Subject: Transfer lift for home care and small nursing homes

Our carers move frail people between chair, bed, toilet and wheelchair, often alone and in small rooms. We need a battery-powered transfer lift that takes a seated person forward onto the chest, piggyback fashion, and carries them a few metres over level indoor floors. We expect to sell 500 a year.

It must carry 120 kg and hold chests 250 to 320 mm wide. It has to pick people up from an ordinary seat about 450 mm high and bring them to the carrying position within 45 seconds. One charge should last 20 transfers. Our other equipment runs on 24 V, so please keep to that, with no more than 230 W for the drives.

It must pass a 700 mm clear doorway however its supports are set, and be no longer than 950 mm when parked. Its front has to slide under beds with 135 mm of free height. Two people must be able to lift it into a van, so 60 kg is the limit.

ISO 10535 applies, including 10 degrees of forward stability under full load. The machine must never drive down hard onto someone's lap. If the power fails, the carer must still be able to set the person down. It must stay put during pick-up. Bathrooms are damp, and everything is wiped with disinfectant.

We are aiming at a production cost of 1,500 euros each, with no more than 30,000 euros of tooling. How and where it is made is up to you.

---

Positions are given along the machine from its origin, positive toward the carer, and upward from the floor.

**What the person's weight does**

1. **Load cases.** 120 kg is 1,177 N. The worst moment comes at pick-up, when the head is low and reaches far forward. The middle of the chest cushion is then at x = -225, which is 342 mm ahead of the lift pivot: 1,177 × 0.342 = 402 N m. A second case is a person who hangs in the side pads, further out still.

2. **A pivoting arm, not a telescopic column.** The tilt axis must travel from 615 to 833 mm high. A column with 200 mm of guide overlap would take 402 / 0.2 = 2.0 kN on its sliding pads, and they would have to run without play. An arm needs one pin, two plain bushes and a linear actuator.

3. **Lift drive.** At pick-up the actuator has a 136 mm lever, so the person asks for 402 / 0.136 = 3.0 kN. The head's own weight adds to that. An 8 kN actuator leaves room for the side-pad case. At the top its lever falls to 102 mm, which still gives about 815 N m. The rod only pushes, so the descending arm presses on a lap with no more than its own weight.

4. **Tilt drive.** The chest slopes at 75° at pick-up and 30° when carried. The cushion's middle crosses over the tilt axis at about 60°, so the load reverses. This actuator must therefore push and pull. On the cushion the greater moment is at 30°: 1,177 × 0.115 = 136 N m, or 1.7 kN on the 82 mm lever. Halfway along the side pads it is 1,177 × 0.143 = 168 N m at 75°, or 2.1 kN. I choose 4 kN. Both actuators lock themselves.

**Holding the chest without a third motor**

5. **Weight closes the side pads.** The two drives already use 150 + 80 = 230 W, and a third would add cost. The chest and belly cushions therefore sit on a swinging carrier, which turns both pads inward through ball links.

6. **The carrier hangs from its top.** A carrier that slid square to the chest would feel only 1,177 × cos 75° = 305 N at pick-up. With a hinge at the bottom, the moment would change sign within the working slopes. Hung from the top, the weight has a closing lever of about 100 mm at both 30° and 75°.

7. **A ratchet keeps the hold.** A spring plunger drops into a toothed rack in 1.2° steps, so the pads stay closed when the person leans back. The carer pulls the knob, and two springs open them. The rack is 450 HB wear steel.

**Low toes, short base**

8. **Castors.** The 125 mm rear castor needs 142 mm under its mounting plate, too much for the 135 mm bed gap. The front therefore gets 50 mm heavy-duty castors, and the large wheels stay at the rear. Foot pedals turn hexagon shafts that lock the rear castors.

9. **Frame.** The rails are 60 × 30 × 2 tube laid flat, which keeps the footboards at 92 mm. At pick-up each front castor takes about 466 N of the person. At the front cross tube that gives 466 × 0.310 = 144 N m, or 43 MPa on a 3,390 mm³ section. The arm, mast and main frame are S355; lighter fittings are S235.

10. **Knees.** Two cups slide 30 mm each way in 15 mm steps and lock with ring pins.

**Covers for 500 a year**

11. **Vacuum-formed ABS, 3 mm.** Injection tools for a base cover 880 mm long would consume the tooling budget. Formed shells need only simple tools and a router, and weigh less than steel covers. The column and hood enclose electrics, so they are ABS V0. Forming asks for draft: 3° on the column and hood, 1.5° on the skirt.

**How the pieces are made**

- Frame, mast, arm, head and clamps: sawn tube and laser-cut plate, some of it bent, welded in jigs. Pivot bores are reamed and the welded plates' threads tapped after welding, then the weldments are powder coated.
- Pins: C45, turned, induction hardened and ground. At the full 8 kN, a 12 mm pin in double shear sees 8,000 / (2 × 113) = 35 MPa. Bending governs: with even pressure along its bosses, the pin in the lift actuator's rod eye sees 61 N m, or about 360 MPa. That is over the 340 MPa yield of normalised C45, so the pins need quenched and tempered C45, with at least 430 MPa.
- Shroud and knee cups: ABS sheet, cut and bent hot.
- Cushions: moulded foam on routed plywood, or over the steel blades in the side pads, under sewn coated cloth that can be wiped.
- Release lever: printed PA12, so no tool.
- Bought: actuators, castors, battery, stop switch, handset, gauge, plunger, ball links, lined pivot bushes and release unit.

**Power, cables and the way down without power**

- A 24 V, 5 Ah battery and the controller stand behind the post. A sloping roof sheds drips, and the motor cables rise to their plugs from drip loops.
- The stop button cuts both drives. A comparator blocks powered lowering just beyond 75° of chest slope, whatever the microcontroller does.
- The tilt and release cables slide behind the post, and loops beside it pay out the 30 mm needed by the lowered arm.
- Pulling the orange lever draws 8 mm of Bowden cable and lets the arm sink against the actuator's brake. Letting go stops it.

**Order of assembly and service**

1. Weld the base; fit castors, brake shafts, cover, treads and pedals.
2. Bolt the mast on through the cover's opening; fit controller, battery and lift actuator.
3. Build the arm on the bench with release, tilt actuator and hood, then pin it on.
4. Plug in the drives and close the column shells. Fit the knee rail, handle and gauge.
5. Connect the remaining plugs through the rear doorway and screw on the door. Four screws later reopen it to the battery, fuse and plugs.
6. Build the head on the bench and pin it on; add plunger, knee cups and handset.

**Check against the brief**

- Payload 120 kg: the drives meet it, as worked above. The whole machine, above all the plates that carry the rear castors, has still to be load tested.
- Chest 250 to 320 mm: met. The open pads leave about 360 mm at the cushion's face. Closed, they leave about 215 mm halfway along the pads.
- Seat 450 mm high: to be tested. The belly cushion's lowest edge stays about 598 mm above the floor at pick-up.
- 45 seconds: met. Full strokes one after the other take 109 / 6 + 84 / 5 = 35 s.
- 20 transfers: met by calculation. Four full strokes of both drives at rated power use 4.5 Wh, so 120 Wh gives about 26.
- 24 V and 230 W: met, as the drives' rated power.
- 700 mm doorway: met, about 610 mm with the pads fully open and 555 mm with them parallel.
- 950 mm parked length: met with the head raised, about 920 mm, or 940 mm with the front castors turned forward.
- 135 mm under beds: met, 120 mm as far back as the column.
- 60 kg: estimated at 45.5 kg, to be weighed.
- ISO 10535 forward stability: not shown yet; the 10° need a sum from the machine's true centre of gravity, then a tilt test. The worst case has all of the load halfway along the side pads. With the front castors at x = -300 it would lie 22 mm ahead of their worst contact line, and I estimate only about 6°. They therefore stand 80 mm further forward, at x = -380. The common centre of gravity, some 800 mm up, then lies 800 × tan 6° + 80 = 164 mm behind that line, which gives 11.6°. The 10° take 141 mm of this, and each degree that the estimate is out takes another 14 mm, so 1.6° would use up the margin. With the arm slightly raised at 75° it is a little smaller still. If the sum falls short, the rear needs ballast, as the parked length leaves only 10 mm for longer toes. With the load on the chest cushion the estimate is about 15°. The longer toes meet a toilet pan's foot sooner, so the approach to a toilet has to be tried. Other ISO 10535 requirements are to be tested.
- Soft descent onto a lap: met for the lift by its push-only rod; **missed** for the tilt, whose 320 N m can press the belly cushion's edge, 177 mm ahead of its axis, down with 1.8 kN. That edge needs a pressure switch that stops the tilt; it isn't in the model yet.
- Staying put: both rear castors lock; holding is to be tested.
- Setting down without power: **missed**, as only the height is seen to. The tilt has no release, so that the head cannot swing free, and the carer must lower over a seat or bed, with nothing to stop the chest at 75°. Past that slope the person can slip off or the lift can tip, so before release the tilt actuator needs a hand crank that only raises the head, and the orange lever a lock that opens only with the head fully raised: the chest then slopes 25° with the arm at its top, and the arm's 50° of travel end at 75°. How the crank turns the actuator's screw one way only, and how the lock senses the raised head, has still to be worked out; the model has neither.
- Damp and disinfectant: coated steel, ABS and coated cloth serve this; to be tested. The pins, shims, pivot washers, springs, rack, plunger body, ball links with their bolts, and front castor forks are only blackened and would rust, so they and the pins' clips must become stainless or plated.
- Cost and tooling: not costed; both totals have to be worked out from quotes before release. Formed covers, laser-cut weldments, bought drives and the motorless side pads serve the aim.

design.py (build123d, millimetres) builds the pieces and their assembly, and ends with product, the parts list, where each made piece names the folder of its shop programs. Its other words: bodies: what moves as one, the first standing still; joins: how the copies of a body hold; joints: a tree, each at 0 in the pose drawn; stops: copies that meet at the end of a range; loops: pins that close a linkage; couples: gears, screws, belts and cables; rolls: how it runs on the floor; springs: their two ends; cables: drawn only; order: each copy with the way it comes from, and how far; show: about six seconds of the product at work; along: threaded on before the wire is fixed; carries: the load of its use; yearly: how many are made in a year; spec: the ratings, loads, sizes and flows of such a product; drives: what moves each axis; tools: tool points with their payload. Part 1 of 4:

FILE: design.py
"""Piggyback transfer lift. +X is the carer's end, -X the seated person's;"near" is the -Y side."""
import functools
import math

from build123d import *


SIDES = (-1, 1)
LIGHT, THIN, SHEET, PLATE, THICK = 1.5, 2, 3, 5, 8  # steel thicknesses
WALL, DRAFT, SKIRT_DRAFT, SEAM = 3, 3, 1.5, 0.4  # formed ABS covers
CLOTH = 1
PLAY = 0.3  # end play on each side of a pivot
GRIP_SQUEEZE = 1.03  # soft plugs and sleeves
LEAD_IN = 0.5
SLIP = 0.25  # a tube or bar in the hole that it is welded into
END_THREAD, TIE_THREAD, PIVOT_THREAD = (5, 12), (6, 15), (8, 18)  # size and depth of blind threads
CLEAR = {3: 3.4, 4: 4.5, 5: 5.5, 6: 6.6, 8: 9}  # ISO 273 medium

# Axes, as (x, z)
LIFT = (117, 621)
NOSE = (-242, 144)  # tilt axis, from the lift axis
LUG = (-125, 55)  # lift actuator's rod eye, from the lift axis
HORN = (118, 112)  # tilt actuator's rear eye, from the lift axis
FOOT = (15, 150)  # lift actuator's lower eye
CRANK = (100, -12)  # tilt actuator's rod eye, in the head
ARM_SLOPE, HOOD_SLOPE, HEAD_SLOPE = 17.5, 38, 48
LIFT_RANGE, TILT_RANGE = [-32, 18], [-45, 5]
STEEPEST = 75  # the chest's slope at pick-up; the controller allows none steeper

# Base frame
RAIL_W, RAIL_H, CROSS_W, TUBE_WALL, TUBE_R = 60, 30, 40, 2, 4
RAIL_FRONT, RAIL_REAR, RAIL_Y, RAIL_TOP = -340, 238, 145, 87
CROSS_X = (-50, 170)
CROSS_LENGTH = 2 * RAIL_Y - RAIL_W
SEAT_FRONT, SEAT_REAR, SEAT_W = -45, 165, 104
MAST_THREAD, MAST_BOLTS = 8, [(x, side * 38) for x in (-15, 136) for side in SIDES]
COVER_POSTS, COVER_POST_D = [(-60, side * 30) for side in SIDES], 12
TOE_CASTOR, TOE_Z, TOE_WHEEL_D, TOE_WHEEL_W, TOE_TRAIL = (-380, 138), 73, 50, 30, 14
TOE_THREAD, TOE_STEM = 12, 12
CASTOR, CASTOR_Z, WHEEL_D, TRAIL = (366, 197.5), 142, 125, 35
STEM_D, SOCKET_D, SOCKET_H, STEM_SCREW_Z = 28, 35, 28, 160  # 28 mm central-lock castor stem
SOCKET_BORE = STEM_D + 0.2
BRAKE_Z, BRAKE_HEX, BRAKE_BUSH_D, BRAKE_TURN = 194, 12, 18, 30  # 12 mm hexagon of central-lock castors
BRAKE_BORE, PEDAL_Y = BRAKE_HEX + 0.1, 84
BRAKE_LENGTH = CASTOR[1] + STEM_D / 2 + PLAY - PEDAL_Y + PLAY
BRAKE_COLLAR = RAIL_Y - RAIL_W / 2 - PLATE - PEDAL_Y - THICK - 2 * PLAY
CASTOR_SWIVEL = -20

# Base cover
BOARD_Z, DECK_Z, SKIRT, BASE_HALF, BASE_EDGE = 92, 120, 26, 238, 9
RIM_Z = BOARD_Z - SKIRT
RIDGE_R, RIDGE_Y, RIDGE_MOUTH, BOSS_R, BOSS_TOP = 17, (92, 223), 107, 20, 220
SKIRT_SCREW_Z, SKIRT_GAP, RAMP_X = 165, 0.2, 210
KEY_HOLE = 12  # plugged, in each ridge's end, for the brake shaft's outer screw
HATCH = (-42, 170, 112)  # opening under the column: front, rear, width
TREAD = [(-150, 142, 33), (154, 159, 48)]
TREAD_T = 1.5

# Mast
MAST_Z = RAIL_TOP + 2 * THICK
POST_D, POST_W, POST_WALL, POST_TOP = 60, 40, 3, 655
POST_FRONT, POST_REAR = LIFT[0] - POST_D / 2, LIFT[0] + POST_D / 2
TIE_D, TIE_LENGTH, TIE_Z = 14, 152, 527
RAIL_TIES = [(x, TIE_Z) for x in (68, 102, 157)]
SHELL_TIES = [(POST_FRONT - TIE_D / 2, 391), (POST_REAR + TIE_D / 2, 176)]
TRAY_Z, TRAY_TOP, TRAY_W, ROOF, ROOF_FALL = 186, 440, 108, 60, 10
PANEL_HALF, PANEL_UP, PANEL_RIB, PANEL_GAP, PANEL_PLAY = 50, (3, 332), 12, 3, 1  # the service door, up the rear face
TAB_W, TAB_H, TAB_UP, TAB_SCREW_Y, TAB_TOP = 54, 20, (20, 323), 12, 497
TAB_DEPTH = PANEL_GAP + LIGHT + PLATE
BATTERY = (70, 92, 110)
BATTERY_SCREWS = [(side * 34, 307) for side in SIDES]
PCB, PCB_Z, PCB_T, STANDOFF = (100, 104), 378, 1.6, 8
PCB_HOLES = [(a * 45, b * 47) for a in SIDES for b in SIDES]
# Headers: pitch, rows, length beyond the end pins, depth, height, height when mated
MINI_FIT, XH = (4.2, 2, 5.4, 9.6, 12.8, 23), (2.5, 1, 4.9, 5.75, 7, 10)
# series, ways, x, y and turn of each header on the board
SOCKETS = {"battery": (MINI_FIT, 4, -30, -42, 0), "stop": (MINI_FIT, 2, 30, -42, 0), "lift": (MINI_FIT, 6, -24, 42, 0), "tilt": (MINI_FIT, 6, 24, 42, 0),
           "handset": (XH, 5, -44, -12, 90), "charge": (XH, 2, -44, -29, 90), "display": (XH, 3, 0, 45, 0)}
CORD_D, MOTOR_CABLE_D, BOWDEN_D, POWER_WIRE_D, SIGNAL_WIRE_D = 4, 6, 5, 2.8, 1.6
CLIP_AT, CLIP_HOLE, CLIP_RISE = (132, 462), 5, 5
COIL_R, COIL_PITCH = 7.5, 6.5

# Pivots
PIVOT_D, PIVOT_BORE, PIVOT_BOSS_D, PIVOT_FLANGE = 20, 23, 32, 1.5
PIN_D, PIN_HEAD, PIN_END, PIN_RELIEF, CLIP_T, CLIP_GROOVE = 12, 3, 4, 0.5, 1.1, 9
SHIM = 1  # under each clip; chosen on assembly, from none to 2, to take up the tolerances of tube, plate and paint
SMALL_BORE, SMALL_BOSS_D, SMALL_FLANGE = 14, 20, 1
EYE_W, EYE_R, EYE_BOSS_D = 28, 15, 22

# Column
COLUMN_HALF, COLUMN_EDGE, COLUMN_TOP, CONSOLE_Z, FOOT_GAP = 75, 18, 672, 568, 1.5
BACK_FOOT, BACK_LEAN = (330, 177), 14.6
SLOT_HALF, SLOT_Z, SLOT_REAR = 37.5, 542, 161  # gaps to the arm: under 8 at its sides, over 25 beneath it
BEAD_H, BEAD_HALF, BEAD_SLOPE, PIP_H, PIP_R, TOP_PIP = 2.5, 2.5, 24, 4, 8, (50, 612)
COLUMN_FRONT = [(-56, COLUMN_TOP), (-111, 340), (-104, 60)]
STRAP_Z, STRAP_HALF, STRAP_W, STRAP_SCREW = (480, 200), 26, 20, 17  # straps behind the front seam
STAY_NUT = 5.2
STOP_AT, JACK_AT, CORD_AT = 166, 88, 52  # up the rear face
DISPLAY_X, DISPLAY_WINDOW = 190, (30, 90)

# Carrying rail, knee supports and push handle
KNEE_Z, KNEE_Y, LOOP_D, LOOP_FRONT, LOOP_REAR = 546, 165, 20, 57, 277
LOOP_Y = TIE_LENGTH / 2 + PLATE + LOOP_D / 2
KNEE_TUBE_D, KNEE_TUBE_WALL, KNEE_TUBE_X, SLIDER_D, SLIDER_X = 30, 2, (110, 276), 25, (43, 232)
KNEE_LINKS, KNEE_LINK_W = (150, 215), 20
KNEE_PIN_X, KNEE_SCREW = 123, 24
KNEE_STEP, KNEE_TRAVEL, KNEE_GUIDE_X = 15, 30, 192
CUP_T, CUP_FLAT, CUP_R, CUP_ANGLE, CUP_SINK_D, LINER_T = 5, 40, 47, 78, 11.4, 10
HANDLE_D, HANDLE_FOAM_D, HANDLE_SOCKET_D, HANDLE_SOCKET_WALL = 20, 38, 26.9, 3.2  # sockets of 3/4 inch pipe
HANDLE_SOCKET_BORE, HANDLE_SOCKET_MOUTH = 21, 23
HANDLE_Y = POST_W / 2 + PLATE + HANDLE_SOCKET_D / 2
HANDLE_Z, HANDLE_SOCKET_X, HANDLE_SCREWS = 524, (168, 226), (181, 199)
HANDLE_TAIL, CORE_D, CORE_LENGTH = 170, 15, 60  # the screws draw each leg, by its core, against the roof of its socket
HANDLE_SOCKET_Z = HANDLE_Z + (HANDLE_D - HANDLE_SOCKET_BORE) / 2
CORE_Z = HANDLE_Z + (HANDLE_D - CORE_D) / 2 - TUBE_WALL
HANDLE_X, HANDLE_HALF, HANDLE_LOW, HANDLE_TOP, HANDLE_RISE, HANDLE_BEND = 476, 140, 705, 872, 68, 35
HANDSET_Y = -88

# Lift arm and its hood; the hood's sizes run along its slope from the lift axis
ARM_TUBE, ARM_TUBE_RUN = 50, (22, 198)  # precision tube EN 10305-5
ARM_HALF = ARM_TUBE / 2 + PLATE
HOOD_HALF, HOOD_TOP, HOOD_BOTTOM, HOOD_CREASE, HOOD_EDGE, HOOD_BLEND = 88, 250, 88, 158, 11, 8
HOOD_TAB, HOOD_ROOT_GAP = (-114, -24, 22), 0.2
HOOD_SCREWS = [(-92, 52), (-46, 52)]
RELEASE_AT, RELEASE_GAP = -14, 3
RELEASE_D, RELEASE_BUSH_D, RELEASE_HOLE, RELEASE_SCREW_Y, RELEASE_SINK_D = 8, 12, 12.4, 15, 9.2
FINGER, FINGER_TOP, BRACKET_FRONT = (0, 22), 242, -34  # the arm's plates reach up to carry the release and the hood's top
LOWERING_AT, LOWERING_TRAVEL = (-25, 26), 8

# Head: X up the chest, Z toward the person, from the tilt axis
CHEEK_Y = ARM_HALF + 5
DECK_N, HEAD_PLATE_T, HEAD_PLATE_FOOT, HEAD_PLATE_HALF, SPINE_HALF = 11, 4, 50, 106, 50
HINGE_Y, HINGE_N, HINGE_U, HINGE_EYE = 128, 3, (138, 274), 13
HINGE_LENGTH = HINGE_U[1] - HINGE_U[0]
RIB_U = HINGE_U[1] + SMALL_FLANGE + PLAY
LUG_U = HINGE_U[0] - SMALL_FLANGE - PLAY - PLATE
RIB_LOW, LUG_LOW = -14, -26
SPRING_N = DECK_N + HEAD_PLATE_T

# The hug
# The carrier hangs from a hinge at its top, so that weight on it closes the side pads at every slope of the chest
CARRIER_HINGE, CARRIER_N, CARRIER_U, CARRIER_HALF = (262, SPRING_N + SMALL_BOSS_D / 2), 60, (18, 276), 78
CARRIER_RIB_Y = HINGE_LENGTH / 2 + SMALL_FLANGE + PLAY
HUG, TOOTH_STEP, TOOTH_DEPTH, TOOTH_RAMP = 6, 1.2, 3, 3.6  # the carrier swings HUG degrees each way: the pads splay by 12 and close by 13
SPRINGS, SPRING_D, PEG_D, PEG_H = [(195, side * 22) for side in SIDES], 18, 12, 10
BALL_D, BALL_W, ROD_END_D, ROD_END_W, LINK_THREAD, LINK_HOLE = 16, 16, 24, 9, 8, 8.2  # rod ends ISO 12240-4, M8, with spacers
LEVER_U, LEVER_EYE, CARRIER_EYE = 150, (80, -22), (CARRIER_RIB_Y + PLATE + BALL_W / 2, 46)
LINK_U, LINK_LENGTH = LEVER_U + THICK + BALL_W / 2, math.dist(LEVER_EYE, CARRIER_EYE)
RACK_Y, RACK_SCREWS = CARRIER_RIB_Y + 1.5 * PLATE, [(72, 48), (104, 48)]
PAWL_U, PAWL_N, PAWL_D, PAWL_REACH, PAWL_TRAVEL = 59, -5, 8, 10, 8
PAWL_THREAD, PAWL_PITCH, PAWL_BODY, PAWL_LUG_LOW = 16, 1.5, 26, -19

# Grips and shroud
GRIP_D, GRIP_FOAM_D, GRIP_ROOT, GRIP_BEND = 18, 27, (122, -42), 36
GRIP_WALL = 3
SHROUD_R, SHROUD_ANGLE, SHROUD_TAIL = 85, 52, 16  # its edge stays over 25 from the hood at full tilt (ISO 10535)
SHROUD_SCREWS = [side * 22 for side in SIDES]

# Cushions; their covers are sewn from panels, and drawn taut, without gathers
PAD_U, PAD_Y, PAD_N, PAD_HALF, PAD_TIP_R = 242, 191, (28, 398), (102, 35), 14
BAND_SEAM = 0.1
BLADE_T, BLADE_N, BLADE_BEND = 6, HINGE_N + SMALL_BOSS_D / 2, 10
BLADE_ROOT, BLADE_U = (LEVER_U, 270), (172, 292)
ARMPIT_D, ARMPIT_WALL, ARMPIT_FOOT, ARMPIT_CROWN = 25, 1.5, 36, 8  # a tube along the blade's top edge spreads the load in the armpit
EYE_SCREW_Y, EYE_SCREW_HALF, BELT_EYE_U, BELT_EYE_N = 211, 22, 207, 66
BELT_EYE_T, BELT_EYE_GAP, BELT_EYE_ROOT = PLATE, 3, 246  # its root reaches up the chest past the middle of its screws
BAR_Y, BAR_W, BAR_U, BAR_SCREWS = 146, 34, (215, 441), (358, 411)
BACKING_T = 9
PAD_SCREW_Y = 58
# middle along the chest, length, width, height, corner radius, crown radius, hem, screws from the middle
CHEST = (200, 192, 228, 51, 36, 24, 15, [(u, side * PAD_SCREW_Y) for u in (-72, 62) for side in SIDES])
BELLY = (38, 124, 240, 112, 26, 18, 15, [(u, side * PAD_SCREW_Y) for u in (-14, 32) for side in SIDES])
SHOULDER = (390, 106, 48, 57, 23, 10, 8, [(u - 390, 0) for u in BAR_SCREWS])
TEE_NUT_D = 7.5


def sind(angle):
    return math.sin(math.radians(angle))


def cosd(angle):
    return math.cos(math.radians(angle))


def tand(angle):
    return math.tan(math.radians(angle))


def turned(x, y, angle):
    return x * cosd(angle) - y * sind(angle), x * sind(angle) + y * cosd(angle)


# ---------------------------------------------------------------- sketch and feature helpers
def belt(circles, inset=0):
    """The outline that runs anticlockwise round circles (x, y, r): r < 0 is a hollow corner, 0 a sharp one."""
    rings = [(Vector(x, y), r - inset) for x, y, r in circles]
    pairs = list(zip(rings, rings[1:] + rings[:1]))
    ways = [math.atan2((b - a).Y, (b - a).X) - math.asin((s - r) / (b - a).length) for (a, r), (b, s) in pairs]
    touch = lambda centre, r, way: centre + Vector(math.sin(way), -math.cos(way)) * r
    edges = []
    for ((a, r), (b, s)), before, way in zip(pairs, ways[-1:] + ways, ways):
        if r:
            turn = (way - before) % math.copysign(math.tau, r)
            edges.append(Edge.make_three_point_arc(*(touch(a, r, before + turn * k / 2) for k in range(3))))
        edges.append(Edge.make_line(touch(a, r, way), touch(b, s, way)))
    return Face(Wire(edges))


def corners(*points):
    """The circles in the corners (x, y, radius) of an anticlockwise polygon."""
    spots, circles = [Vector(p[0], p[1]) for p in points], []
    for point, before, here, after in zip(points, spots[-1:] + spots, spots, spots[1:] + spots[:1]):
        a, b, r = (before - here).normalized(), (after - here).normalized(), point[2] if len(point) > 2 else 0
        centre = here + (a + b) * (r / a.cross(b).length) if r else here
        circles.append((centre.X, centre.Y, math.copysign(r, b.cross(a).Z)))
    return circles


def both_sides(*half):
    """Points on the -Y side, followed by their mirror images."""
    return [*half, *((x, -y, *r) for x, y, *r in reversed(half))]


def panel(x0, x1, y0, y1, r=0):
    return corners((x0, y0, r), (x1, y0, r), (x1, y1, r), (x0, y1, r))


def slot(a, b, width):
    return [(*a, width / 2), (*b, width / 2)]


def blank(outline, holes=(), windows=()):
    """A flat sketch: the outline, less round holes (x, y, d) and windows."""
    with BuildSketch() as sketch:
        add(belt(outline))
        for x, y, d in holes:
            with Locations((x, y)):
                Circle(d / 2, mode=Mode.SUBTRACT)
        for window in windows:
            add(belt(window), mode=Mode.SUBTRACT)
    return sketch.sketch.face()


def plate(thickness, outline, holes=(), windows=()):
    with BuildPart() as part:
        extrude(blank(outline, holes, windows), thickness, dir=(0, 0, 1))
    return part.part


def prism(circles, z0, z1, inset=0):
    return Solid.extrude(Plane.XY.offset(z0) * belt(circles, inset), (0, 0, z1 - z0))


def across(circles, half, inset=0):
    """A side view (x, z) drawn out to both sides of Y = 0."""
    return Solid.extrude(Plane.XZ.offset(-half) * belt(circles, inset), (0, -2 * half, 0))


def drafted(circles, z0, z1, angle, level, inset=0):
    """An outline that holds at the level given, and leans in above it."""
    block = prism(circles, z0, z1, inset / cosd(angle))
    return block.draft([f for f in block.faces() if abs(f.normal_at().Z) < 0.1], Plane.XY.offset(level), angle)


def creases(shape):
    """The edges at which two faces meet at an angle."""
    meeting = {}
    for face in shape.faces():
        for edge in face.edges():
            meeting.setdefault(edge, []).append(face)
    return ShapeList(e for e, f in meeting.items() if len(f) == 2 and f[0].normal_at(e @ 0.5).get_angle(f[1].normal_at(e @ 0.5)) > 5)


def beyond(point, normal, inset=0, size=900):
    """All that lies on the outer side of a facet."""
    return Plane(point, z_dir=normal) * prism(panel(-size / 2, size / 2, -size / 2, size / 2), -inset, size)


def rod(d, start, way, length):
    return Solid.make_cylinder(d / 2, length, Plane(start, z_dir=way))


def k_factor(radius, t):
    return 0.38 if radius <= t else 0.43 if radius <= 3 * t else 0.5


def allowance(angle, radius, t):
    return math.radians(abs(angle)) * (radius + k_factor(radius, t) * t)


def folded(flat, t, bends):
    """A blank bent up along lines parallel to Y. Bends are (x where it begins, angle, inside radius); x < 0 folds the -X side."""
    whole = Solid.extrude(flat, (0, 0, t))
    between = lambda a, b: whole.intersect(Solid.make_box(abs(b - a), 2000, 3 * t, Plane((min(a, b), -1000, -t)))).solids()
    starts = [x for x, _, _ in bends]
    parts = list(between(min(-1000, *starts) if min(starts) > 0 else min(starts), max(starts)))
    for x, angle, radius in bends:
        way, length = math.copysign(1, x), allowance(angle, radius, t)
        axis = Axis((x, 0, t + radius), (0, -way, 0))
        shares, sections = [k / 8 for k in range(9)], []
        for share in shares:
            span = flat.intersect(Edge.make_line((x + way * length * share, -1000), (x + way * length * share, 1000))).edges()[0].bounding_box()
            sections.append(Wire.make_polygon([(x, span.min.Y, 0), (x, span.max.Y, 0), (x, span.max.Y, t), (x, span.min.Y, t)]))
        if abs(sections[0].length - sections[-1].length) < 1e-4:
            parts.append(Solid.revolve(Face(sections[0]), angle, axis))
        else:
            parts.append(Solid.make_loft([s.rotate(axis, angle * share) for s, share in zip(sections, shares)]))
        parts += [s.translate((-way * length, 0, 0)).rotate(axis, angle) for s in between(x + way * length, way * 1000)]
    return parts[0].fuse(*parts[1:], tol=1e-4)


def bent_line(points):
    """The centre line of a bent tube through corners (x, y, z, bend radius), as straights and arcs."""
    spots = [Vector(p[:3]) for p in points]
    edges, here = [], spots[0]
    for before, corner, after, point in zip(spots, spots[1:], spots[2:], points[1:]):
        a, b = (corner - before).normalized(), (after - corner).normalized()
        reach = point[3] * tand(a.get_angle(b) / 2)
        edges += [Edge.make_line(here, corner - a * reach), Edge.make_tangent_arc(corner - a * reach, a, corner + b * reach)]
        here = corner + b * reach
    return [*edges, Edge.make_line(here, spots[-1])]


def bent_tube(edges, d, bore):
    path = Wire(edges)
    with BuildPart() as part:
        with BuildSketch(Plane(path @ 0, z_dir=path % 0)):
            Circle(d / 2)
            Circle(bore / 2, mode=Mode.SUBTRACT)
        sweep(path=path)
    return part.part


def box_tube(w, h, wall, length):
    """Along Z from 0."""
    with BuildPart() as part:
        with BuildSketch():
            RectangleRounded(w, h, 2 * wall)
            RectangleRounded(w - 2 * wall, h - 2 * wall, wall, mode=Mode.SUBTRACT)
        extrude(amount=length)
    return part.part


def revolved(*profile):
    """A half section (r, z) turned about Z."""
    with BuildPart() as part:
        with BuildSketch(Plane.XZ):
            Polygon(*profile, align=None)
        revolve(axis=Axis.Z)
    return part.part


def ring(d, bore, length, lead_in=0):
    r, a, c = d / 2, bore / 2, lead_in
    if not c:
        return revolved((a, 0), (r, 0), (r, length), (a, length))
    return revolved((a + c, 0), (r - c, 0), (r, c), (r, length - c), (r - c, length), (a + c, length), (a, length - c), (a, c))


PITCH = {3: 0.5, 4: 0.7, 5: 0.8, 6: 1, 8: 1.25, 12: 1.75}


def tapped(size, depth, start, way):
    """A blind tapped hole: the thread, the drilled run-out under it and the drill's point."""
    core, deep = {4: 3.3, 5: 4.2, 6: 5, 8: 6.8}[size] / 2, depth + 3 * PITCH[size]
    hole = Face(Wire.make_polygon([(0, 0, 0), (size / 2, 0, 0), (size / 2, 0, depth), (core, 0, depth), (core, 0, deep), (0, 0, deep + core / tand(59))]))
    return Plane(start, z_dir=way) * Solid.revolve(hole, 360, Axis.Z)


def mirrored(shape, about):
    with BuildPart() as part:
        add(shape.mirror(about))
    return part.part


UP = (Align.CENTER, Align.CENTER, Align.MIN)
DOWN = (Align.CENTER, Align.CENTER, Align.MAX)


# ---------------------------------------------------------------- base frame
def make_base_rail():
    return box_tube(RAIL_W, RAIL_H, TUBE_WALL, RAIL_REAR - RAIL_FRONT)


def make_cross_tube():
    return box_tube(CROSS_W, RAIL_H, TUBE_WALL, CROSS_LENGTH)


def make_mast_seat():
    return plate(THICK, panel(SEAT_FRONT, SEAT_REAR, -SEAT_W / 2, SEAT_W / 2, 6), [(x, y, MAST_THREAD) for x, y in MAST_BOLTS], [panel(5, 116, -32, 32, 12)])


def make_foot_plate():
    return plate(THIN, TREAD)


def make_toe_plate():
    """Its fork embraces the front end of the rail; the castor screws into it from below."""
    x, y = TOE_CASTOR
    inner, outer, heel = RAIL_Y - RAIL_W / 2, RAIL_Y + RAIL_W / 2, RAIL_FRONT + 32
    prongs = [(RAIL_FRONT - 6, inner - 12, 15), (heel, inner - 12, 3), (heel, inner), (RAIL_FRONT, inner), (RAIL_FRONT, outer),
              (heel, outer), (heel, outer + 12, 3), (RAIL_FRONT - 6, outer + 12, 15)]
    return plate(THICK, corners((x - 15, y - 18, 12), *prongs, (x - 15, y + 18, 12)), [(x, y, TOE_THREAD)])


def make_riser():
    """Carries the rail up to the castor, and the brake shaft in its eye."""
    x, shelf, eye, toe = CASTOR[0], CASTOR_Z + PLATE, 13.2, CROSS_X[1] + CROSS_W / 2 + 5
    foot, instep = RAIL_TOP - RAIL_H + TUBE_R, RAIL_TOP - TUBE_R
    outline = corners((toe, foot, 3), (RAIL_REAR, foot, 8), (308, shelf, 14), (x + 36, shelf), (x + 36, 158, 6), (x + eye, 168, 6),
                      (x + eye, BRAKE_Z + eye, eye - 0.5), (x - eye, BRAKE_Z + eye, eye - 0.5),
                      (x - eye, 172, 6), (268, 154, 22), (RAMP_X + 3, instep, 8), (toe, instep, 3))
    return plate(PLATE, outline, [(x, BRAKE_Z, BRAKE_BUSH_D)])


SKIRT_SCREW_Y = BASE_HALF - (SKIRT_SCREW_Z - RIM_Z) * tand(SKIRT_DRAFT)
CASTOR_PLATE_BEND = (SKIRT_SCREW_Y - CASTOR[1] + ((SKIRT_SCREW_Z - CASTOR_Z - 2 * PLATE) * sind(SKIRT_DRAFT) - 2 * PLATE - WALL - SKIRT_GAP) / cosd(SKIRT_DRAFT),
                     90 + SKIRT_DRAFT, PLATE)


def castor_plate_blank():
    inner = RAIL_Y - RAIL_W / 2 - PLATE - 4 - CASTOR[1]
    outline = corners(*both_sides((inner, -38, 6), (0, -38, 15), (CASTOR_PLATE_BEND[0] - 4, -20, 5), (CASTOR_PLATE_BEND[0] + 30, -20, 5)))
    return blank(outline, [(0, 0, STEM_D + 0.5)])


def make_castor_plate():
    """X points outward from the castor's stem; the flange takes the fender's screw."""
    with BuildPart() as part:
        add(folded(castor_plate_blank(), PLATE, [CASTOR_PLATE_BEND]))
        add(rod(5, (SKIRT_SCREW_Y - CASTOR[1], 0, SKIRT_SCREW_Z - CASTOR_Z), (-cosd(SKIRT_DRAFT), 0, -sind(SKIRT_DRAFT)), 10), mode=Mode.SUBTRACT)
    return part.part


def make_castor_socket():
    with BuildPart() as part:
        add(ring(SOCKET_D, SOCKET_BORE, SOCKET_H, LEAD_IN))
        add(rod(CLEAR[6], (0, 0, STEM_SCREW_Z - CASTOR_Z - PLATE), (1, 0, 0), SOCKET_D), mode=Mode.SUBTRACT)
    return part.part


COVER_POST_H = DECK_Z - WALL - RAIL_TOP


def make_cover_post():
    with BuildPart() as part:
        Cylinder(COVER_POST_D / 2, COVER_POST_H, align=UP)
        add(tapped(*END_THREAD, (0, 0, COVER_POST_H), (0, 0, -1)), mode=Mode.SUBTRACT)
    return part.part


# ---------------------------------------------------------------- base cover
BASE_PLAN = corners((-342, 0, 70), *both_sides((-398, -72, 24), (-398, -186, 24), (290, -BASE_HALF, 200), (480, -BASE_HALF, 20), (480, -99, 20), (344, -99, 14)))
FENDER_LINE = [(520, 45, 32), (450, 168, 80), (368, 185, 150), (262, 160, 30), (RAMP_X, BOARD_Z, 14)]
BASE_SIDE = corners((-480, -60, 32), (520, -60, 32), *FENDER_LINE, (-480, BOARD_Z, 32))
DECK_SIDE = corners((-460, 20, 5), (260, 20, 5), (260, 97, 5), (-30, DECK_Z, 300), (-130, DECK_Z, 300), (-215, 110, 300), (-460, 110, 5))
FOOT_WELL = corners((-202, -103, 44), (-150, -360, 20), (330, -360, 20), (330, -103, 20))
TOE_RIM = corners((-480, 0), (-150, 0), (-150, RIM_Z - 6), (-215, RIM_Z + 18, 30), (-480, RIM_Z + 18))
TAIL_RIM = corners((400, 0), (530, 0), (530, 80), (400, 122))
RIDGE = [(CASTOR[0], BRAKE_Z + 1, RIDGE_R), (CASTOR[0], BRAKE_Z - 50, RIDGE_R + 2.5)]


@functools.cache
def base_form(inset):
    """The solid under the cover's face (inset 0) or under its inside (inset WALL)."""
    well = drafted(FOOT_WELL, 80, 130, -42, BOARD_Z, -inset)
    with BuildPart() as ridge:
        add(Solid.extrude(Plane.XZ.offset(RIDGE_Y[0]) * belt(RIDGE, inset), (0, RIDGE_Y[0] - RIDGE_Y[1] + inset, 0)))
        fillet(ridge.faces().sort_by(Axis.Y)[0].edges(), 6 - inset)
    with BuildPart() as boss:
        with Locations((CASTOR[0], -CASTOR[1], BOSS_TOP - inset)):
            Cone(BOSS_R + 2.5 - inset, BOSS_R - inset, 50 - inset, align=DOWN)
        fillet(boss.faces().sort_by(Axis.Z)[-1].edges(), 6 - inset)
    with BuildPart() as part:
        add(across(DECK_SIDE, 280, inset))
        add(prism(panel(-425, 245, -300, 300), 50, 150), mode=Mode.INTERSECT)
        add([well, well.mirror(Plane.XZ)], mode=Mode.SUBTRACT)
        fillet([e for e in creases(part.part) if e.bounding_box().min.Z > 90 and 60 < abs((e @ 0.5).Y) < 279 and -420 < (e @ 0.5).X < 240], 12 - inset)
        add(across(BASE_SIDE, 300, inset))
        add(prism(panel(-422, 505, -260, 260), 50, 250), mode=Mode.INTERSECT)
        fillet([e for e in creases(part.part) if (e @ 0.5).Z > 80 and abs((e @ 0.5).Y) < 259 and -420 < (e @ 0.5).X < 300], 8 + inset)
        add(drafted(BASE_PLAN, 55, 200, SKIRT_DRAFT, RIM_Z, inset), mode=Mode.INTERSECT)
        fillet([e for e in creases(part.part) if (e @ 0.5).Z > 58 and e.bounding_box().size.Z < 70 and e.bounding_box().min.Z > 58], BASE_EDGE - inset)
        add([s for hump in (ridge.part, boss.part) for s in (hump, hump.mirror(Plane.XZ))])
    return part.part


def base_parting(half=300):
    """All that lies below the lower edge of the skirt."""
    return across(BASE_SIDE, half, SKIRT).fuse(across(TOE_RIM, half), across(TAIL_RIM, half))


def ridge_mouth(side):
    return panel(CASTOR[0] - 21, CASTOR[0] + 21, *sorted((side * 80, side * RIDGE_MOUTH)), 7)


def skirt_screw(side):
    """The place and the outward direction of the screw in a fender's skirt."""
    return Vector(CASTOR[0], side * SKIRT_SCREW_Y, SKIRT_SCREW_Z), Vector(0, side * cosd(SKIRT_DRAFT), sind(SKIRT_DRAFT))


BASE_HATCH = panel(HATCH[0], HATCH[1], -HATCH[2] / 2, HATCH[2] / 2, 8)


def make_base_cover():
    with BuildPart() as part:
        add(base_form(0))
        add(base_form(WALL), mode=Mode.SUBTRACT)
        add(base_parting(), mode=Mode.SUBTRACT)
        add([prism(window, 60, 230) for window in (BASE_HATCH, ridge_mouth(-1), ridge_mouth(1))], mode=Mode.SUBTRACT)
        add([rod(CLEAR[5], (x, y, DECK_Z + 1), (0, 0, -1), 8) for x, y in COVER_POSTS], mode=Mode.SUBTRACT)
        add([rod(CLEAR[5], at + out, -out, 8) for at, out in map(skirt_screw, SIDES)], mode=Mode.SUBTRACT)
        add([rod(KEY_HOLE, (CASTOR[0], side * (RIDGE_Y[1] + 1), BRAKE_Z), (0, -side, 0), WALL + 2) for side in SIDES], mode=Mode.SUBTRACT)
    return part.part


def make_tread():
    return plate(TREAD_T, TREAD)


# ---------------------------------------------------------------- castors and brakes
def sector(radius, start, end):
    return corners((0, 0), *(turned(radius, 0, start + (end - start) * k / 4) for k in range(5)))


CAM_D, AXLE_D, HOOD_W = 18, 12, 22
AXLE = Vector(TRAIL, 0, WHEEL_D / 2)


def make_castor_stem():
    """Fixed part of a rear castor, with its origin on the floor."""
    with BuildPart() as part:
        add(revolved((0, 104), (10, 104), (10, CASTOR_Z - 6), (20, CASTOR_Z - 6), (20, CASTOR_Z),
                     (STEM_D / 2, CASTOR_Z), (STEM_D / 2, 209), (STEM_D / 2 - 1, 210), (0, 210)))
        add([rod(CAM_D + 0.1, (0, -10.1, BRAKE_Z), (0, 1, 0), 20.2), rod(14.2, (0, -20, BRAKE_Z), (0, 1, 0), 40)], mode=Mode.SUBTRACT)
        add(Pos(0, 0, BRAKE_Z) * across(sector(12.5, 75 - BRAKE_TURN, 105), 5.1), mode=Mode.SUBTRACT)
        add(rod(6, (STEM_D / 2, 0, STEM_SCREW_Z), (-1, 0, 0), 13), mode=Mode.SUBTRACT)
    return part.part


def make_castor_cam():
    with BuildPart() as part:
        add([rod(CAM_D, (0, -10, 0), (0, 1, 0), 20), across(sector(11.5, 75, 105), 5)])
        with BuildSketch(Plane.XZ):
            RegularPolygon(BRAKE_BORE / 2, 6, major_radius=False)
        extrude(amount=12, both=True, mode=Mode.SUBTRACT)
    return part.part


def make_castor_body():
    with BuildPart() as part:
        add(revolved((0, 96), (19, 96), (23, 122), (23, CASTOR_Z - 6.1), (0, CASTOR_Z - 6.1)))
        add([rod(WHEEL_D + 5, AXLE + (0, side * HOOD_W / 2, 0), (0, side, 0), 30) for side in SIDES], mode=Mode.SUBTRACT)
        add(across(corners((-18, 70, 20), (30, 28, 25), (97, 36, 8), (108, 105, 55), (40, 134, 60), (-18, 124, 8)), HOOD_W / 2))
        add([rod(20.1, (0, 0, 103.8), (0, 0, 1), 40), rod(AXLE_D + 0.1, AXLE - (0, 20, 0), (0, 1, 0), 40)], mode=Mode.SUBTRACT)
    return part.part


HUB_R, TYRE_Y = 52, (HOOD_W / 2 + PLAY, 33)


def make_castor_hubs():
    """Both hubs with their caps, on the axle."""
    half = [(AXLE_D / 2, TYRE_Y[0]), (HUB_R, TYRE_Y[0]), (HUB_R, TYRE_Y[1]), (HUB_R - 2, TYRE_Y[1] + 1.5),
            (HUB_R - 9, TYRE_Y[1] + 1.5), (HUB_R - 13, TYRE_Y[1] + 3), (0, TYRE_Y[1] + 4)]
    return revolved(*half, *((r, -z) for r, z in reversed(half)))


def make_castor_tyre():
    with BuildPart() as part:
        with BuildSketch(Plane.XZ):
            add(belt(corners((HUB_R, TYRE_Y[0] + 1), (WHEEL_D / 2, TYRE_Y[0] + 1, 5), (WHEEL_D / 2, TYRE_Y[1], 6), (HUB_R, TYRE_Y[1]))))
        revolve(axis=Axis.Z)
    return part.part


def make_toe_stem():
    with BuildPart() as part:
        with BuildSketch(Plane.XY.offset(TOE_Z)):
            RegularPolygon(13.5, 6, major_radius=False)
        extrude(amount=-7)
        add(revolved((0, TOE_Z - 18), (9, TOE_Z - 18), (9, TOE_Z - 15), (TOE_THREAD / 2, TOE_Z - 15), (TOE_THREAD / 2, TOE_Z + TOE_STEM), (0, TOE_Z + TOE_STEM)))
    return part.part


def make_toe_fork():
    inside = TOE_WHEEL_W / 2 + 0.2
    with BuildPart() as part:
        add(revolved((6.05, TOE_Z - 14.9), (22, TOE_Z - 14.9), (22, TOE_Z - 7.1), (6.05, TOE_Z - 7.1)))
        for y in (-inside, inside + 3):
            add(Solid.extrude(Plane.XZ.offset(-y) * belt([(TOE_TRAIL, TOE_WHEEL_D / 2, 9), (12, TOE_Z - 13, 0), (-12, TOE_Z - 13, 0)]), (0, -3, 0)))
        add(rod(8, (TOE_TRAIL, -inside - 4, TOE_WHEEL_D / 2), (0, 1, 0), 2 * inside + 8))
    return part.part


def make_toe_wheel():
    with BuildPart() as part:
        Cylinder(TOE_WHEEL_D / 2, TOE_WHEEL_W)
        fillet(part.edges().filter_by(GeomType.CIRCLE), 5)
        Hole(4.05)
    return part.part


def make_brake_shaft():
    with BuildPart() as part:
        with BuildSketch():
            RegularPolygon(BRAKE_HEX / 2, 6, major_radius=False)
        extrude(amount=BRAKE_LENGTH)
        add([tapped(*TIE_THREAD, (0, 0, 0), (0, 0, 1)), tapped(*TIE_THREAD, (0, 0, BRAKE_LENGTH), (0, 0, -1))], mode=Mode.SUBTRACT)
    return part.part


BRAKE_BUSH = [(11, 0), (11, BRAKE_COLLAR), (BRAKE_BUSH_D / 2 - 0.1, BRAKE_COLLAR),
              (BRAKE_BUSH_D / 2 - 0.1, BRAKE_COLLAR + 6.5), (BRAKE_BUSH_D / 2 - 0.6, BRAKE_COLLAR + 7)]


def make_brake_bush():
    with BuildPart() as part:
        add(revolved((0, 0), *BRAKE_BUSH, (0, BRAKE_BUSH[-1][1])))
        with BuildSketch():
            RegularPolygon(BRAKE_BORE / 2, 6, major_radius=False)
        extrude(amount=BRAKE_BUSH[-1][1], mode=Mode.SUBTRACT)
    return part.part


def make_pedal():
    outline = [(0, 0, 18), (-24, -42, -26), (14, -45, 6), (80, -50, -54), (119, 19, 16), (85, -45, 80), (20, 40, -21)]
    return plate(THICK, outline, windows=[corners(*(turned((BRAKE_HEX + 0.2) / 2 / cosd(30), 0, 60 * k) for k in range(6)))])


# ---------------------------------------------------------------- mast
def back_face(up, depth=0):
    """(x, z) of a point on the column's rear face, or so deep inside it."""
    x, z = turned(-depth, up, BACK_LEAN)
    return BACK_FOOT[0] + x, BACK_FOOT[1] + z


def back_x(z, depth):
    return BACK_FOOT[0] - (z - BACK_FOOT[1]) * tand(BACK_LEAN) - depth / cosd(BACK_LEAN)


def make_mast_flange():
    return plate(THICK, panel(-34, 158, -SEAT_W / 2, SEAT_W / 2, 8), [(x, y, CLEAR[MAST_THREAD]) for x, y in MAST_BOLTS],
                 [slot((0, 0), (62, 0), 22), slot((104, 0), (130, 0), 16)])


def make_post():
    with BuildPart() as part:
        add(box_tube(POST_D, POST_W, POST_WALL, POST_TOP - MAST_Z))
        with Locations(Plane.XZ):
            with Locations((0, LIFT[1] - MAST_Z)):
                Cylinder((PIVOT_BOSS_D + SLIP) / 2, POST_D, mode=Mode.SUBTRACT)
            with Locations((RAIL_TIES[1][0] - LIFT[0], TIE_Z - MAST_Z)):
                Cylinder((TIE_D + SLIP) / 2, POST_D, mode=Mode.SUBTRACT)
            with Locations((CLIP_AT[0] - LIFT[0], CLIP_AT[1] - MAST_Z)):
                Cylinder(CLIP_HOLE / 2, POST_D, mode=Mode.SUBTRACT)
    return part.part


def make_gusset():
    """Ties the post to the flange, and carries the lift actuator's lower eye."""
    top = FOOT[1] + 20
    outline = corners((-24, MAST_Z), (POST_REAR - 8, MAST_Z), (POST_REAR - 8, 135, 8), (POST_FRONT + 18, 215, 6), (POST_FRONT, 215, 6), (58, top, 15), (-8, top, 20))
    return plate(PLATE, outline, [(*FOOT, PIN_D)])


def make_top_plate():
    """Carries the tie bars of the rail, a handle socket and the rear panel's upper tab."""
    low = TAB_TOP - TAB_H
    outline = corners((54, 510, 6), (180, 510, 15), (215, low, 6), (back_x(low, TAB_DEPTH), low),
                      (back_x(TAB_TOP, TAB_DEPTH), TAB_TOP), (HANDLE_SOCKET_X[1], 542, 5), (54, 542, 6))
    return plate(PLATE, outline, [(x, z, TIE_D + SLIP) for x, z in RAIL_TIES])


def make_tie_bar():
    with BuildPart() as part:
        Cylinder(TIE_D / 2, TIE_LENGTH, align=UP)
        add([tapped(*TIE_THREAD, (0, 0, 0), (0, 0, 1)), tapped(*TIE_THREAD, (0, 0, TIE_LENGTH), (0, 0, -1))], mode=Mode.SUBTRACT)
    return part.part


def make_shell_stay():
    """Stands on the front tie bar; its nut takes the shell's top screw."""
    return plate(SHEET, [(*RAIL_TIES[0], 14), (*TOP_PIP, 8)], [(*RAIL_TIES[0], TIE_D + SLIP), (*TOP_PIP, CLEAR[6])])


def make_handle_socket():
    """Drilled out after welding, with a lead-in at its mouth. The screws pass its upper wall, toward +Y."""
    length, r, bore, mouth = HANDLE_SOCKET_X[1] - HANDLE_SOCKET_X[0], HANDLE_SOCKET_D / 2, HANDLE_SOCKET_BORE / 2, HANDLE_SOCKET_MOUTH / 2
    with BuildPart() as part:
        add(revolved((bore, 0), (r, 0), (r, length), (mouth, length), (bore, length - mouth + bore)))
        add([rod(CLEAR[6], (0, 0, x - HANDLE_SOCKET_X[0]), (0, 1, 0), 20) for x in HANDLE_SCREWS], mode=Mode.SUBTRACT)
    return part.part


LIFT_BOSS_LENGTH = ARM_TUBE - 2 * (PIVOT_FLANGE + PLAY)
NOSE_BOSS_LENGTH = 2 * (CHEEK_Y - PIVOT_FLANGE - PLAY)


def make_lift_boss():
    return ring(PIVOT_BOSS_D, PIVOT_BORE, LIFT_BOSS_LENGTH, LEAD_IN)


TRAY_BENDS = [(PCB_Z - TRAY_TOP, 90 - ROOF_FALL, THIN), (PCB_Z - TRAY_Z - 2 * THIN, 90, THIN)]


def tray_blank():
    """X runs down the web from the board's middle, and on along the shelf. The roof sheds drips down the back of the web."""
    (top, *roof_bend), (bottom, *shelf_bend) = TRAY_BENDS
    eaves, shelf = top - allowance(*roof_bend, THIN) - ROOF, bottom + allowance(*shelf_bend, THIN)
    end = shelf + back_x(TRAY_Z + THIN, TAB_DEPTH) - POST_REAR - 2 * THIN
    outline = corners(*both_sides((eaves, -TRAY_W / 2, 5), (shelf + 75, -TRAY_W / 2, 10), (end - 25, -TAB_W / 2 + 3, 10), (end, -TAB_W / 2 + 3)))
    holes = [(-b, a, 4.2) for a, b in PCB_HOLES] + [(PCB_Z - z, y, 5.4) for y, z in BATTERY_SCREWS]
    return blank(outline, holes, [panel(90, 170, -40, 40, 8)])


def make_tray():
    with BuildPart() as part:
        add(folded(tray_blank(), THIN, TRAY_BENDS))
    return part.part


def make_panel_tab():
    return plate(PLATE, panel(-TAB_H / 2, TAB_H / 2, -TAB_W / 2, TAB_W / 2, 2), [(0, side * TAB_SCREW_Y, 4) for side in SIDES])


PANEL_BENDS = [(side * (PANEL_HALF - 2 * LIGHT), 90, LIGHT) for side in SIDES]
PANEL_SCREWS = [(side * TAB_SCREW_Y, up) for up in TAB_UP for side in SIDES]


def rear_panel_blank():
    """Y runs up the rear face, Z inward. The stop button takes the 22.3 mm hole of IEC 60947-5-1."""
    half = PANEL_BENDS[1][0] + allowance(90, LIGHT, LIGHT) + PANEL_RIB - 2 * LIGHT
    return blank(panel(-half, half, *PANEL_UP, 3), [(0, STOP_AT, 22.3), (0, JACK_AT, 8.2), (0, CORD_AT, 16.3), *((y, up, CLEAR[4]) for y, up in PANEL_SCREWS)])


def make_rear_panel():
    """The door to the battery, the fuse and the plugs."""
    with BuildPart() as part:
        add(folded(rear_panel_blank(), LIGHT, PANEL_BENDS))
    return part.part


# ---------------------------------------------------------------- column shells: sketched as (x, z), Z outward
COLUMN_SIDE = corners((*COLUMN_FRONT[2], 26), (BACK_FOOT[0], 60, 26), (*BACK_FOOT, 30), (back_x(CONSOLE_Z, 0), CONSOLE_Z, 26),
                      (150, CONSOLE_Z, 14), (52, COLUMN_TOP, 26), (*COLUMN_FRONT[0], 26), (*COLUMN_FRONT[1], 600))
COLUMN_NOTCH = corners((102, 551, 9), (153, 551, 9), (153, 616))
BEAD_BENDS = corners((SHELL_TIES[1][0], 80), (SHELL_TIES[1][0], 271, 250), (TOP_PIP[0], 440, 200), (TOP_PIP[0], 628), (300, 700), (300, 80))[:4]
BEAD = BEAD_BENDS + [(x, z, -r) for x, z, r in BEAD_BENDS[2:0:-1]]
ARM_SLOT = panel(-120, SLOT_REAR, SLOT_Z, 700)
SHELL_SCREWS = [*SHELL_TIES, TOP_PIP]


@functools.cache
def column_form(inset):
    face = COLUMN_HALF - inset
    flank = lambda down: down / tand(BEAD_SLOPE) - inset * tand(BEAD_SLOPE / 2)
    with BuildPart() as part:
        add(drafted(COLUMN_SIDE, -8, face, DRAFT, 0, inset))
        fillet(part.faces().sort_by(Axis.Z)[-1].edges(), COLUMN_EDGE - inset)
        loft([Plane.XY.offset(face + h) * belt(BEAD, -BEAD_HALF - flank(BEAD_H - h)) for h in (-1, BEAD_H)], ruled=True)
        with Locations(*((x, z, face - 1) for x, z in SHELL_SCREWS)):
            Cone(PIP_R + flank(PIP_H + 1), PIP_R + flank(0), PIP_H + 1, align=UP)
    return part.part


def column_pockets():
    """What is cut from the rim: (outline, depth)."""
    window = panel(DISPLAY_X - DISPLAY_WINDOW[0] / 2, DISPLAY_X + DISPLAY_WINDOW[0] / 2, CONSOLE_Z - 20, CONSOLE_Z + 15)
    top = PANEL_UP[1] + PANEL_PLAY
    doorway = corners(back_face(-25, 18), back_face(-25, -12), back_face(top, -12), back_face(top, 18))
    return [(ARM_SLOT, SLOT_HALF), (window, DISPLAY_WINDOW[1] / 2), (doorway, PANEL_HALF + PANEL_PLAY)]


def front_wall(z, side):
    """A plane on the inside of a shell's front wall: its origin on the seam, X away from the seam, Z inward."""
    a, b = (Vector(x, 0, h) for x, h in (COLUMN_FRONT[:2] if z > COLUMN_FRONT[1][1] else COLUMN_FRONT[1:]))
    inward, sideways = (b - a).normalized().cross(Vector(0, 1, 0)), Vector(0, side, 0)
    seam = a + (b - a) * ((z - a.Z) / (b.Z - a.Z)) + inward * (WALL / cosd(DRAFT))
    return Plane(seam, x_dir=sideways * cosd(DRAFT) + inward * sind(DRAFT), z_dir=inward * cosd(DRAFT) - sideways * sind(DRAFT))


def strap_screw(z, side):
    """The place and the outward direction of a screw in the front wall."""
    wall = front_wall(z, side)
    return wall.from_local_coords((STRAP_SCREW, 0, -WALL)), -wall.z_dir


def strap_holes():
    """The same in the near shell's own axes."""
    return [[Vector(v.X, v.Z, -v.Y) for v in strap_screw(z, -1)] for z in STRAP_Z]


STRAP_BEND = (STRAP_HALF - 2 * SHEET * tand(DRAFT), 2 * DRAFT, SHEET)
STRAP_HOLES = [((STRAP_HALF - STRAP_SCREW, 0, 0), (0, 0, 1)),
               ((STRAP_HALF + STRAP_SCREW * cosd(2 * DRAFT), 0, STRAP_SCREW * sind(2 * DRAFT)), (-sind(2 * DRAFT), 0, cosd(2 * DRAFT)))]


def seam_strap_blank():
    return blank(panel(0, 2 * STRAP_BEND[0] + allowance(*STRAP_BEND[1:], SHEET), -STRAP_W / 2, STRAP_W / 2, 4))


def make_seam_strap():
    """Joins the two shells where knees and shins press."""
    with BuildPart() as part:
        add(folded(seam_strap_blank(), SHEET, [STRAP_BEND]))
        add([rod(4, Vector(at) - Vector(way), way, SHEET + 2) for at, way in STRAP_HOLES], mode=Mode.SUBTRACT)
    return part.part


@functools.cache
def make_column_shell_near():
    with BuildPart() as part:
        add(column_form(0))
        add(column_form(WALL), mode=Mode.SUBTRACT)
        split(bisect_by=Plane.XY.offset(SEAM / 2))
        for outline in (BASE_SIDE, DECK_SIDE):
            add(prism(outline, -1, 90, -FOOT_GAP), mode=Mode.SUBTRACT)
        add([prism(COLUMN_NOTCH, -1, 90), *(prism(outline, -1, depth) for outline, depth in column_pockets())], mode=Mode.SUBTRACT)
        add([rod(CLEAR[6], (x, z, 60), (0, 0, 1), 30) for x, z in SHELL_SCREWS], mode=Mode.SUBTRACT)
        add([rod(CLEAR[4], at + out, -out, WALL + 2) for at, out in strap_holes()], mode=Mode.SUBTRACT)
        add([rod(TIE_D + 2, (x, z, 60), (0, 0, 1), 30) for x, z in RAIL_TIES], mode=Mode.SUBTRACT)
        add(rod(HANDLE_D + 2, (HANDLE_SOCKET_X[1], HANDLE_Z, HANDLE_Y), (1, 0, 0), 30), mode=Mode.SUBTRACT)
    return part.part


def make_column_shell_far():
    return mirrored(make_column_shell_near(), Plane.XY)


# ---------------------------------------------------------------- carrying rail, knee supports, push handle
CARRYING_RAIL = both_sides((LOOP_FRONT, -LOOP_Y, KNEE_Z), (LOOP_REAR, -LOOP_Y, KNEE_Z, 45))
HANDLE = both_sides(
    (HANDLE_TAIL, -HANDLE_Y, HANDLE_Z), (HANDLE_X - (HANDLE_LOW - HANDLE_Z) / tand(HANDLE_RISE), -HANDLE_Y, HANDLE_Z, 190),
    (HANDLE_X, -HANDLE_Y, HANDLE_LOW, HANDLE_BEND), (HANDLE_X, -HANDLE_HALF, HANDLE_LOW, HANDLE_BEND), (HANDLE_X, -HANDLE_HALF, HANDLE_TOP, 55))
KNEE_LINK_LENGTH = KNEE_Y - KNEE_TUBE_D / 2 - LOOP_Y - LOOP_D / 2
KNEE_PIN_HOLE, GUIDE_SLOT_W = 6.2, 5.4
KNEE_HOLES = [KNEE_PIN_X + KNEE_STEP * k for k in range(-2, 3)]


def make_carrying_rail():
    return bent_tube(bent_line(CARRYING_RAIL), LOOP_D, LOOP_D - 2 * TUBE_WALL)


def make_rail_strip():
    return plate(PLATE, panel(LOOP_FRONT + 1, RAIL_TIES[-1][0] + 12, TIE_Z - 10, KNEE_Z + 6, 5), [(x, z, CLEAR[6]) for x, z in RAIL_TIES])


def make_knee_link():
    with BuildPart() as part:
        Box(KNEE_LINK_W, THICK, KNEE_LINK_LENGTH, align=UP)
    return part.part


def make_knee_tube():
    """+Y is up."""
    front, rear = KNEE_TUBE_X
    with BuildPart() as part:
        add(ring(KNEE_TUBE_D, KNEE_TUBE_D - 2 * KNEE_TUBE_WALL, rear - front))
        add([rod(KNEE_PIN_HOLE, (0, -20, KNEE_PIN_X - front), (0, 1, 0), 40), rod(CLEAR[5], (0, 0, KNEE_GUIDE_X - front), (0, -1, 0), 20)], mode=Mode.SUBTRACT)
    return part.part


def make_knee_slider():
    """Holes for the ring pin; a slot underneath for the screw that guides and stops it"""
    front, rear = SLIDER_X
    with BuildPart() as part:
        add(ring(SLIDER_D, SLIDER_D - 2 * TUBE_WALL, rear - front))
        add([rod(KNEE_PIN_HOLE, (0, -20, x - front), (0, 1, 0), 40) for x in KNEE_HOLES], mode=Mode.SUBTRACT)
        with BuildSketch(Plane.XZ):
            with Locations((0, KNEE_GUIDE_X - front)):
                SlotOverall(2 * KNEE_TRAVEL + 5, GUIDE_SLOT_W, rotation=90)
        extrude(amount=20, mode=Mode.SUBTRACT)
    return part.part


def make_knee_flange():
    return plate(PLATE, panel(-19, 19, -KNEE_SCREW - 9, KNEE_SCREW + 9, 8), [(0, side * KNEE_SCREW, CLEAR[5]) for side in SIDES])


CUP_BENDS = [(side * CUP_FLAT / 2, CUP_ANGLE, CUP_R) for side in SIDES]

LINER_BENDS = [(side * CUP_FLAT / 2, CUP_ANGLE, CUP_R - LINER_T) for side in SIDES]


def cup_blank(half, inset=0):
    side = [(62, inset - 134, 55), (half, inset - 60, 50), (half + 4, 10, 200), (half - 6, 92 - inset, 26)]
    return blank(corners(*side, (0, 98 - inset, 400), *((-x, y, r) for x, y, r in reversed(side))))


def knee_cup_blank():
    return cup_blank(132)


def knee_liner_blank():
    return cup_blank(119, 3)


def make_knee_cup():
    with BuildPart() as part:
        add(folded(knee_cup_blank(), CUP_T, CUP_BENDS))
        with Locations(*((0, side * KNEE_SCREW, CUP_T) for side in SIDES)):
            CounterSinkHole(CLEAR[5] / 2, CUP_SINK_D / 2, counter_sink_angle=90)
    return part.part


def make_knee_liner():
    with BuildPart() as part:
        add(folded(knee_liner_blank(), LINER_T, LINER_BENDS))
    return part.part


def make_ring_pin():
    """Its shank points to -Z from the top of the knee tube."""
    with BuildPart() as part:
        add(revolved((0, -35), (2.2, -35), (3, -33), (3, 0), (4.5, 0), (4.5, 7), (0, 7)))
        with Locations(Pos(0, 0, 4.5) * Rot(22, 0, 0) * Pos(0, -11, 0)):
            Torus(11, 0.8)
    return part.part


def tube_plug(d, bore, crown):
    with BuildPart() as part:
        Cylinder(d / 2, crown, align=UP)
        fillet(part.faces().sort_by(Axis.Z)[-1].edges(), crown - 1)
        Cylinder(bore * GRIP_SQUEEZE / 2, 12, align=DOWN)
    return part.part


def make_push_handle():
    with BuildPart() as part:
        add(bent_tube(bent_line(HANDLE), HANDLE_D, HANDLE_D - 2 * TUBE_WALL))
        chamfer([face.outer_wire().edge() for face in part.faces().filter_by(Plane.YZ)], LEAD_IN)
        with Locations(*((x, side * HANDLE_Y, HANDLE_Z) for x in HANDLE_SCREWS for side in SIDES)):
            Cylinder(CLEAR[6] / 2, HANDLE_D, align=UP, mode=Mode.SUBTRACT)
    return part.part


def make_handle_core():
    with BuildPart() as part:
        Cylinder(CORE_D / 2, CORE_LENGTH, align=UP)
        add([rod(6, (0, -CORE_D, x - HANDLE_TAIL), (0, 1, 0), 2 * CORE_D) for x in HANDLE_SCREWS], mode=Mode.SUBTRACT)
    return part.part


def make_handle_foam():
    return bent_tube(bent_line(HANDLE)[4:-4], HANDLE_FOAM_D, HANDLE_D / GRIP_SQUEEZE)


# ---------------------------------------------------------------- lift arm, from the lift axis
def along_arm(run, rise=0):
    x, z = turned(run, rise, -ARM_SLOPE)
    return NOSE[0] + x, NOSE[1] + z


def in_hood(s, w):
    return turned(s, w, -HOOD_SLOPE)


def make_arm_plate():
    half = ARM_TUBE / 2
    finger = [(*in_hood(FINGER[1], FINGER_TOP), 0), (*in_hood(FINGER[0], FINGER_TOP), 0), (*in_hood(FINGER[0] - 30, 172), -30)]
    outline = [(0, 0, 28), (58, 52, -25), (*HORN, 20), *finger, (*along_arm(210, half + 75), -75), (*NOSE, half + 3), (*along_arm(96, -half - 12), -12), (*LUG, 24)]
    holes = [(0, 0, PIVOT_D), (*NOSE, PIVOT_BOSS_D + SLIP), (*LUG, PIN_D), (*HORN, PIN_D), *((*in_hood(s, w), 4) for s, w in HOOD_SCREWS)]
    return plate(PLATE, outline, holes)


def release_bracket_blank():
    """From the release's axis."""
    r = RELEASE_HOLE / 2
    return blank(panel(BRACKET_FRONT - RELEASE_AT, FINGER[1] - RELEASE_AT, -ARM_HALF, ARM_HALF, 3), windows=[panel(-r, r, -r, r)])


def make_release_bracket():
    with BuildPart() as part:
        extrude(release_bracket_blank(), SHEET, dir=(0, 0, 1))
        with Locations(*((0, side * RELEASE_SCREW_Y, SHEET) for side in SIDES)):
            CounterSinkHole(CLEAR[4] / 2, RELEASE_SINK_D / 2, counter_sink_angle=90)
    return part.part


def make_arm_tube():
    return box_tube(ARM_TUBE, ARM_TUBE, TUBE_WALL, ARM_TUBE_RUN[1] - ARM_TUBE_RUN[0])


def make_nose_boss():
    return ring(PIVOT_BOSS_D, PIVOT_BORE, NOSE_BOSS_LENGTH, LEAD_IN)


ARM_BOSS_LENGTH, CHEEK_BOSS_LENGTH = ARM_TUBE / 2 - EYE_W / 2 - PLAY, CHEEK_Y - EYE_W / 2 - PLAY


def make_arm_eye_boss():
    return ring(EYE_BOSS_D, PIN_D, ARM_BOSS_LENGTH, LEAD_IN)


def make_cheek_eye_boss():
    return ring(EYE_BOSS_D, PIN_D, CHEEK_BOSS_LENGTH, LEAD_IN)


# Pins stand with their head below Z = 0; shanks are f7
ARM_W, HEAD_W, FOOT_W, HINGE_W = 2 * ARM_HALF, 2 * (CHEEK_Y + PLATE), POST_W + 2 * PLATE, RIB_U + PLATE - LUG_U


def pin_body(profile):
    """With a round relief under the head, for the grinding wheel."""
    (r, _), top = profile[3], profile[-1][1]
    with BuildPart() as part:
        with BuildSketch(Plane.XZ):
            with BuildLine():
                Polyline((r, 2 * PIN_RELIEF), *profile[4:], (0, top), (0, -PIN_HEAD), *profile[:4])
                ThreePointArc((r, 0), (r - PIN_RELIEF, PIN_RELIEF), (r, 2 * PIN_RELIEF))
            make_face()
        revolve(axis=Axis.Z)
    return part.part


def pivot_profile(grip):
    r = PIVOT_D / 2 - 0.015
    return [(14 - LEAD_IN, -PIN_HEAD), (14, LEAD_IN - PIN_HEAD), (14, 0), (r, 0), (r, grip - 1), (r - 0.6, grip)]


def pivot_pin(grip):
    with BuildPart() as part:
        add(pin_body(pivot_profile(grip)))
        add(tapped(*PIVOT_THREAD, (0, 0, grip), (0, 0, -1)), mode=Mode.SUBTRACT)
    return part.part


def clevis_profile(grip):
    r = PIN_D / 2 - 0.0125
    return [(9 - LEAD_IN, -PIN_HEAD), (9, LEAD_IN - PIN_HEAD), (9, 0), (r, 0), (r, grip + PIN_END - 1), (r - 0.6, grip + PIN_END)]


def clevis_pin(width):
    """Grooved for a DIN 6799 clip, behind a shim."""
    grip = width + SHIM + PLAY
    with BuildPart() as part:
        add(pin_body(clevis_profile(grip)))
        with BuildSketch(Plane.XY.offset(grip)):
            Circle(PIN_D)
            Circle(CLIP_GROOVE / 2, mode=Mode.SUBTRACT)
        extrude(amount=CLIP_T + 0.05, mode=Mode.SUBTRACT)
    return part.part


def make_lift_pivot_pin():
    return pivot_pin(ARM_W + 2 * PLAY)


def make_tilt_pivot_pin():
    return pivot_pin(HEAD_W + 2 * PLAY)


def make_foot_pin():
    return clevis_pin(FOOT_W)


def make_arm_pin():
    return clevis_pin(ARM_W)


def make_crank_pin():
    return clevis_pin(HEAD_W)


def make_hinge_pin():
    return clevis_pin(HINGE_W)


def flanged_bush(bore, d, length, flange_d, flange):
    """The flange stands on Z = 0."""
    return revolved((bore / 2, flange - length), (d / 2 - 0.4, flange - length), (d / 2, flange - length + 0.8),
                    (d / 2, 0), (flange_d / 2, 0), (flange_d / 2, flange), (bore / 2, flange))


# ---------------------------------------------------------------- actuators: X from the rear eye to the rod's eye
TILT = (LIFT[0] + NOSE[0], LIFT[1] + NOSE[1])
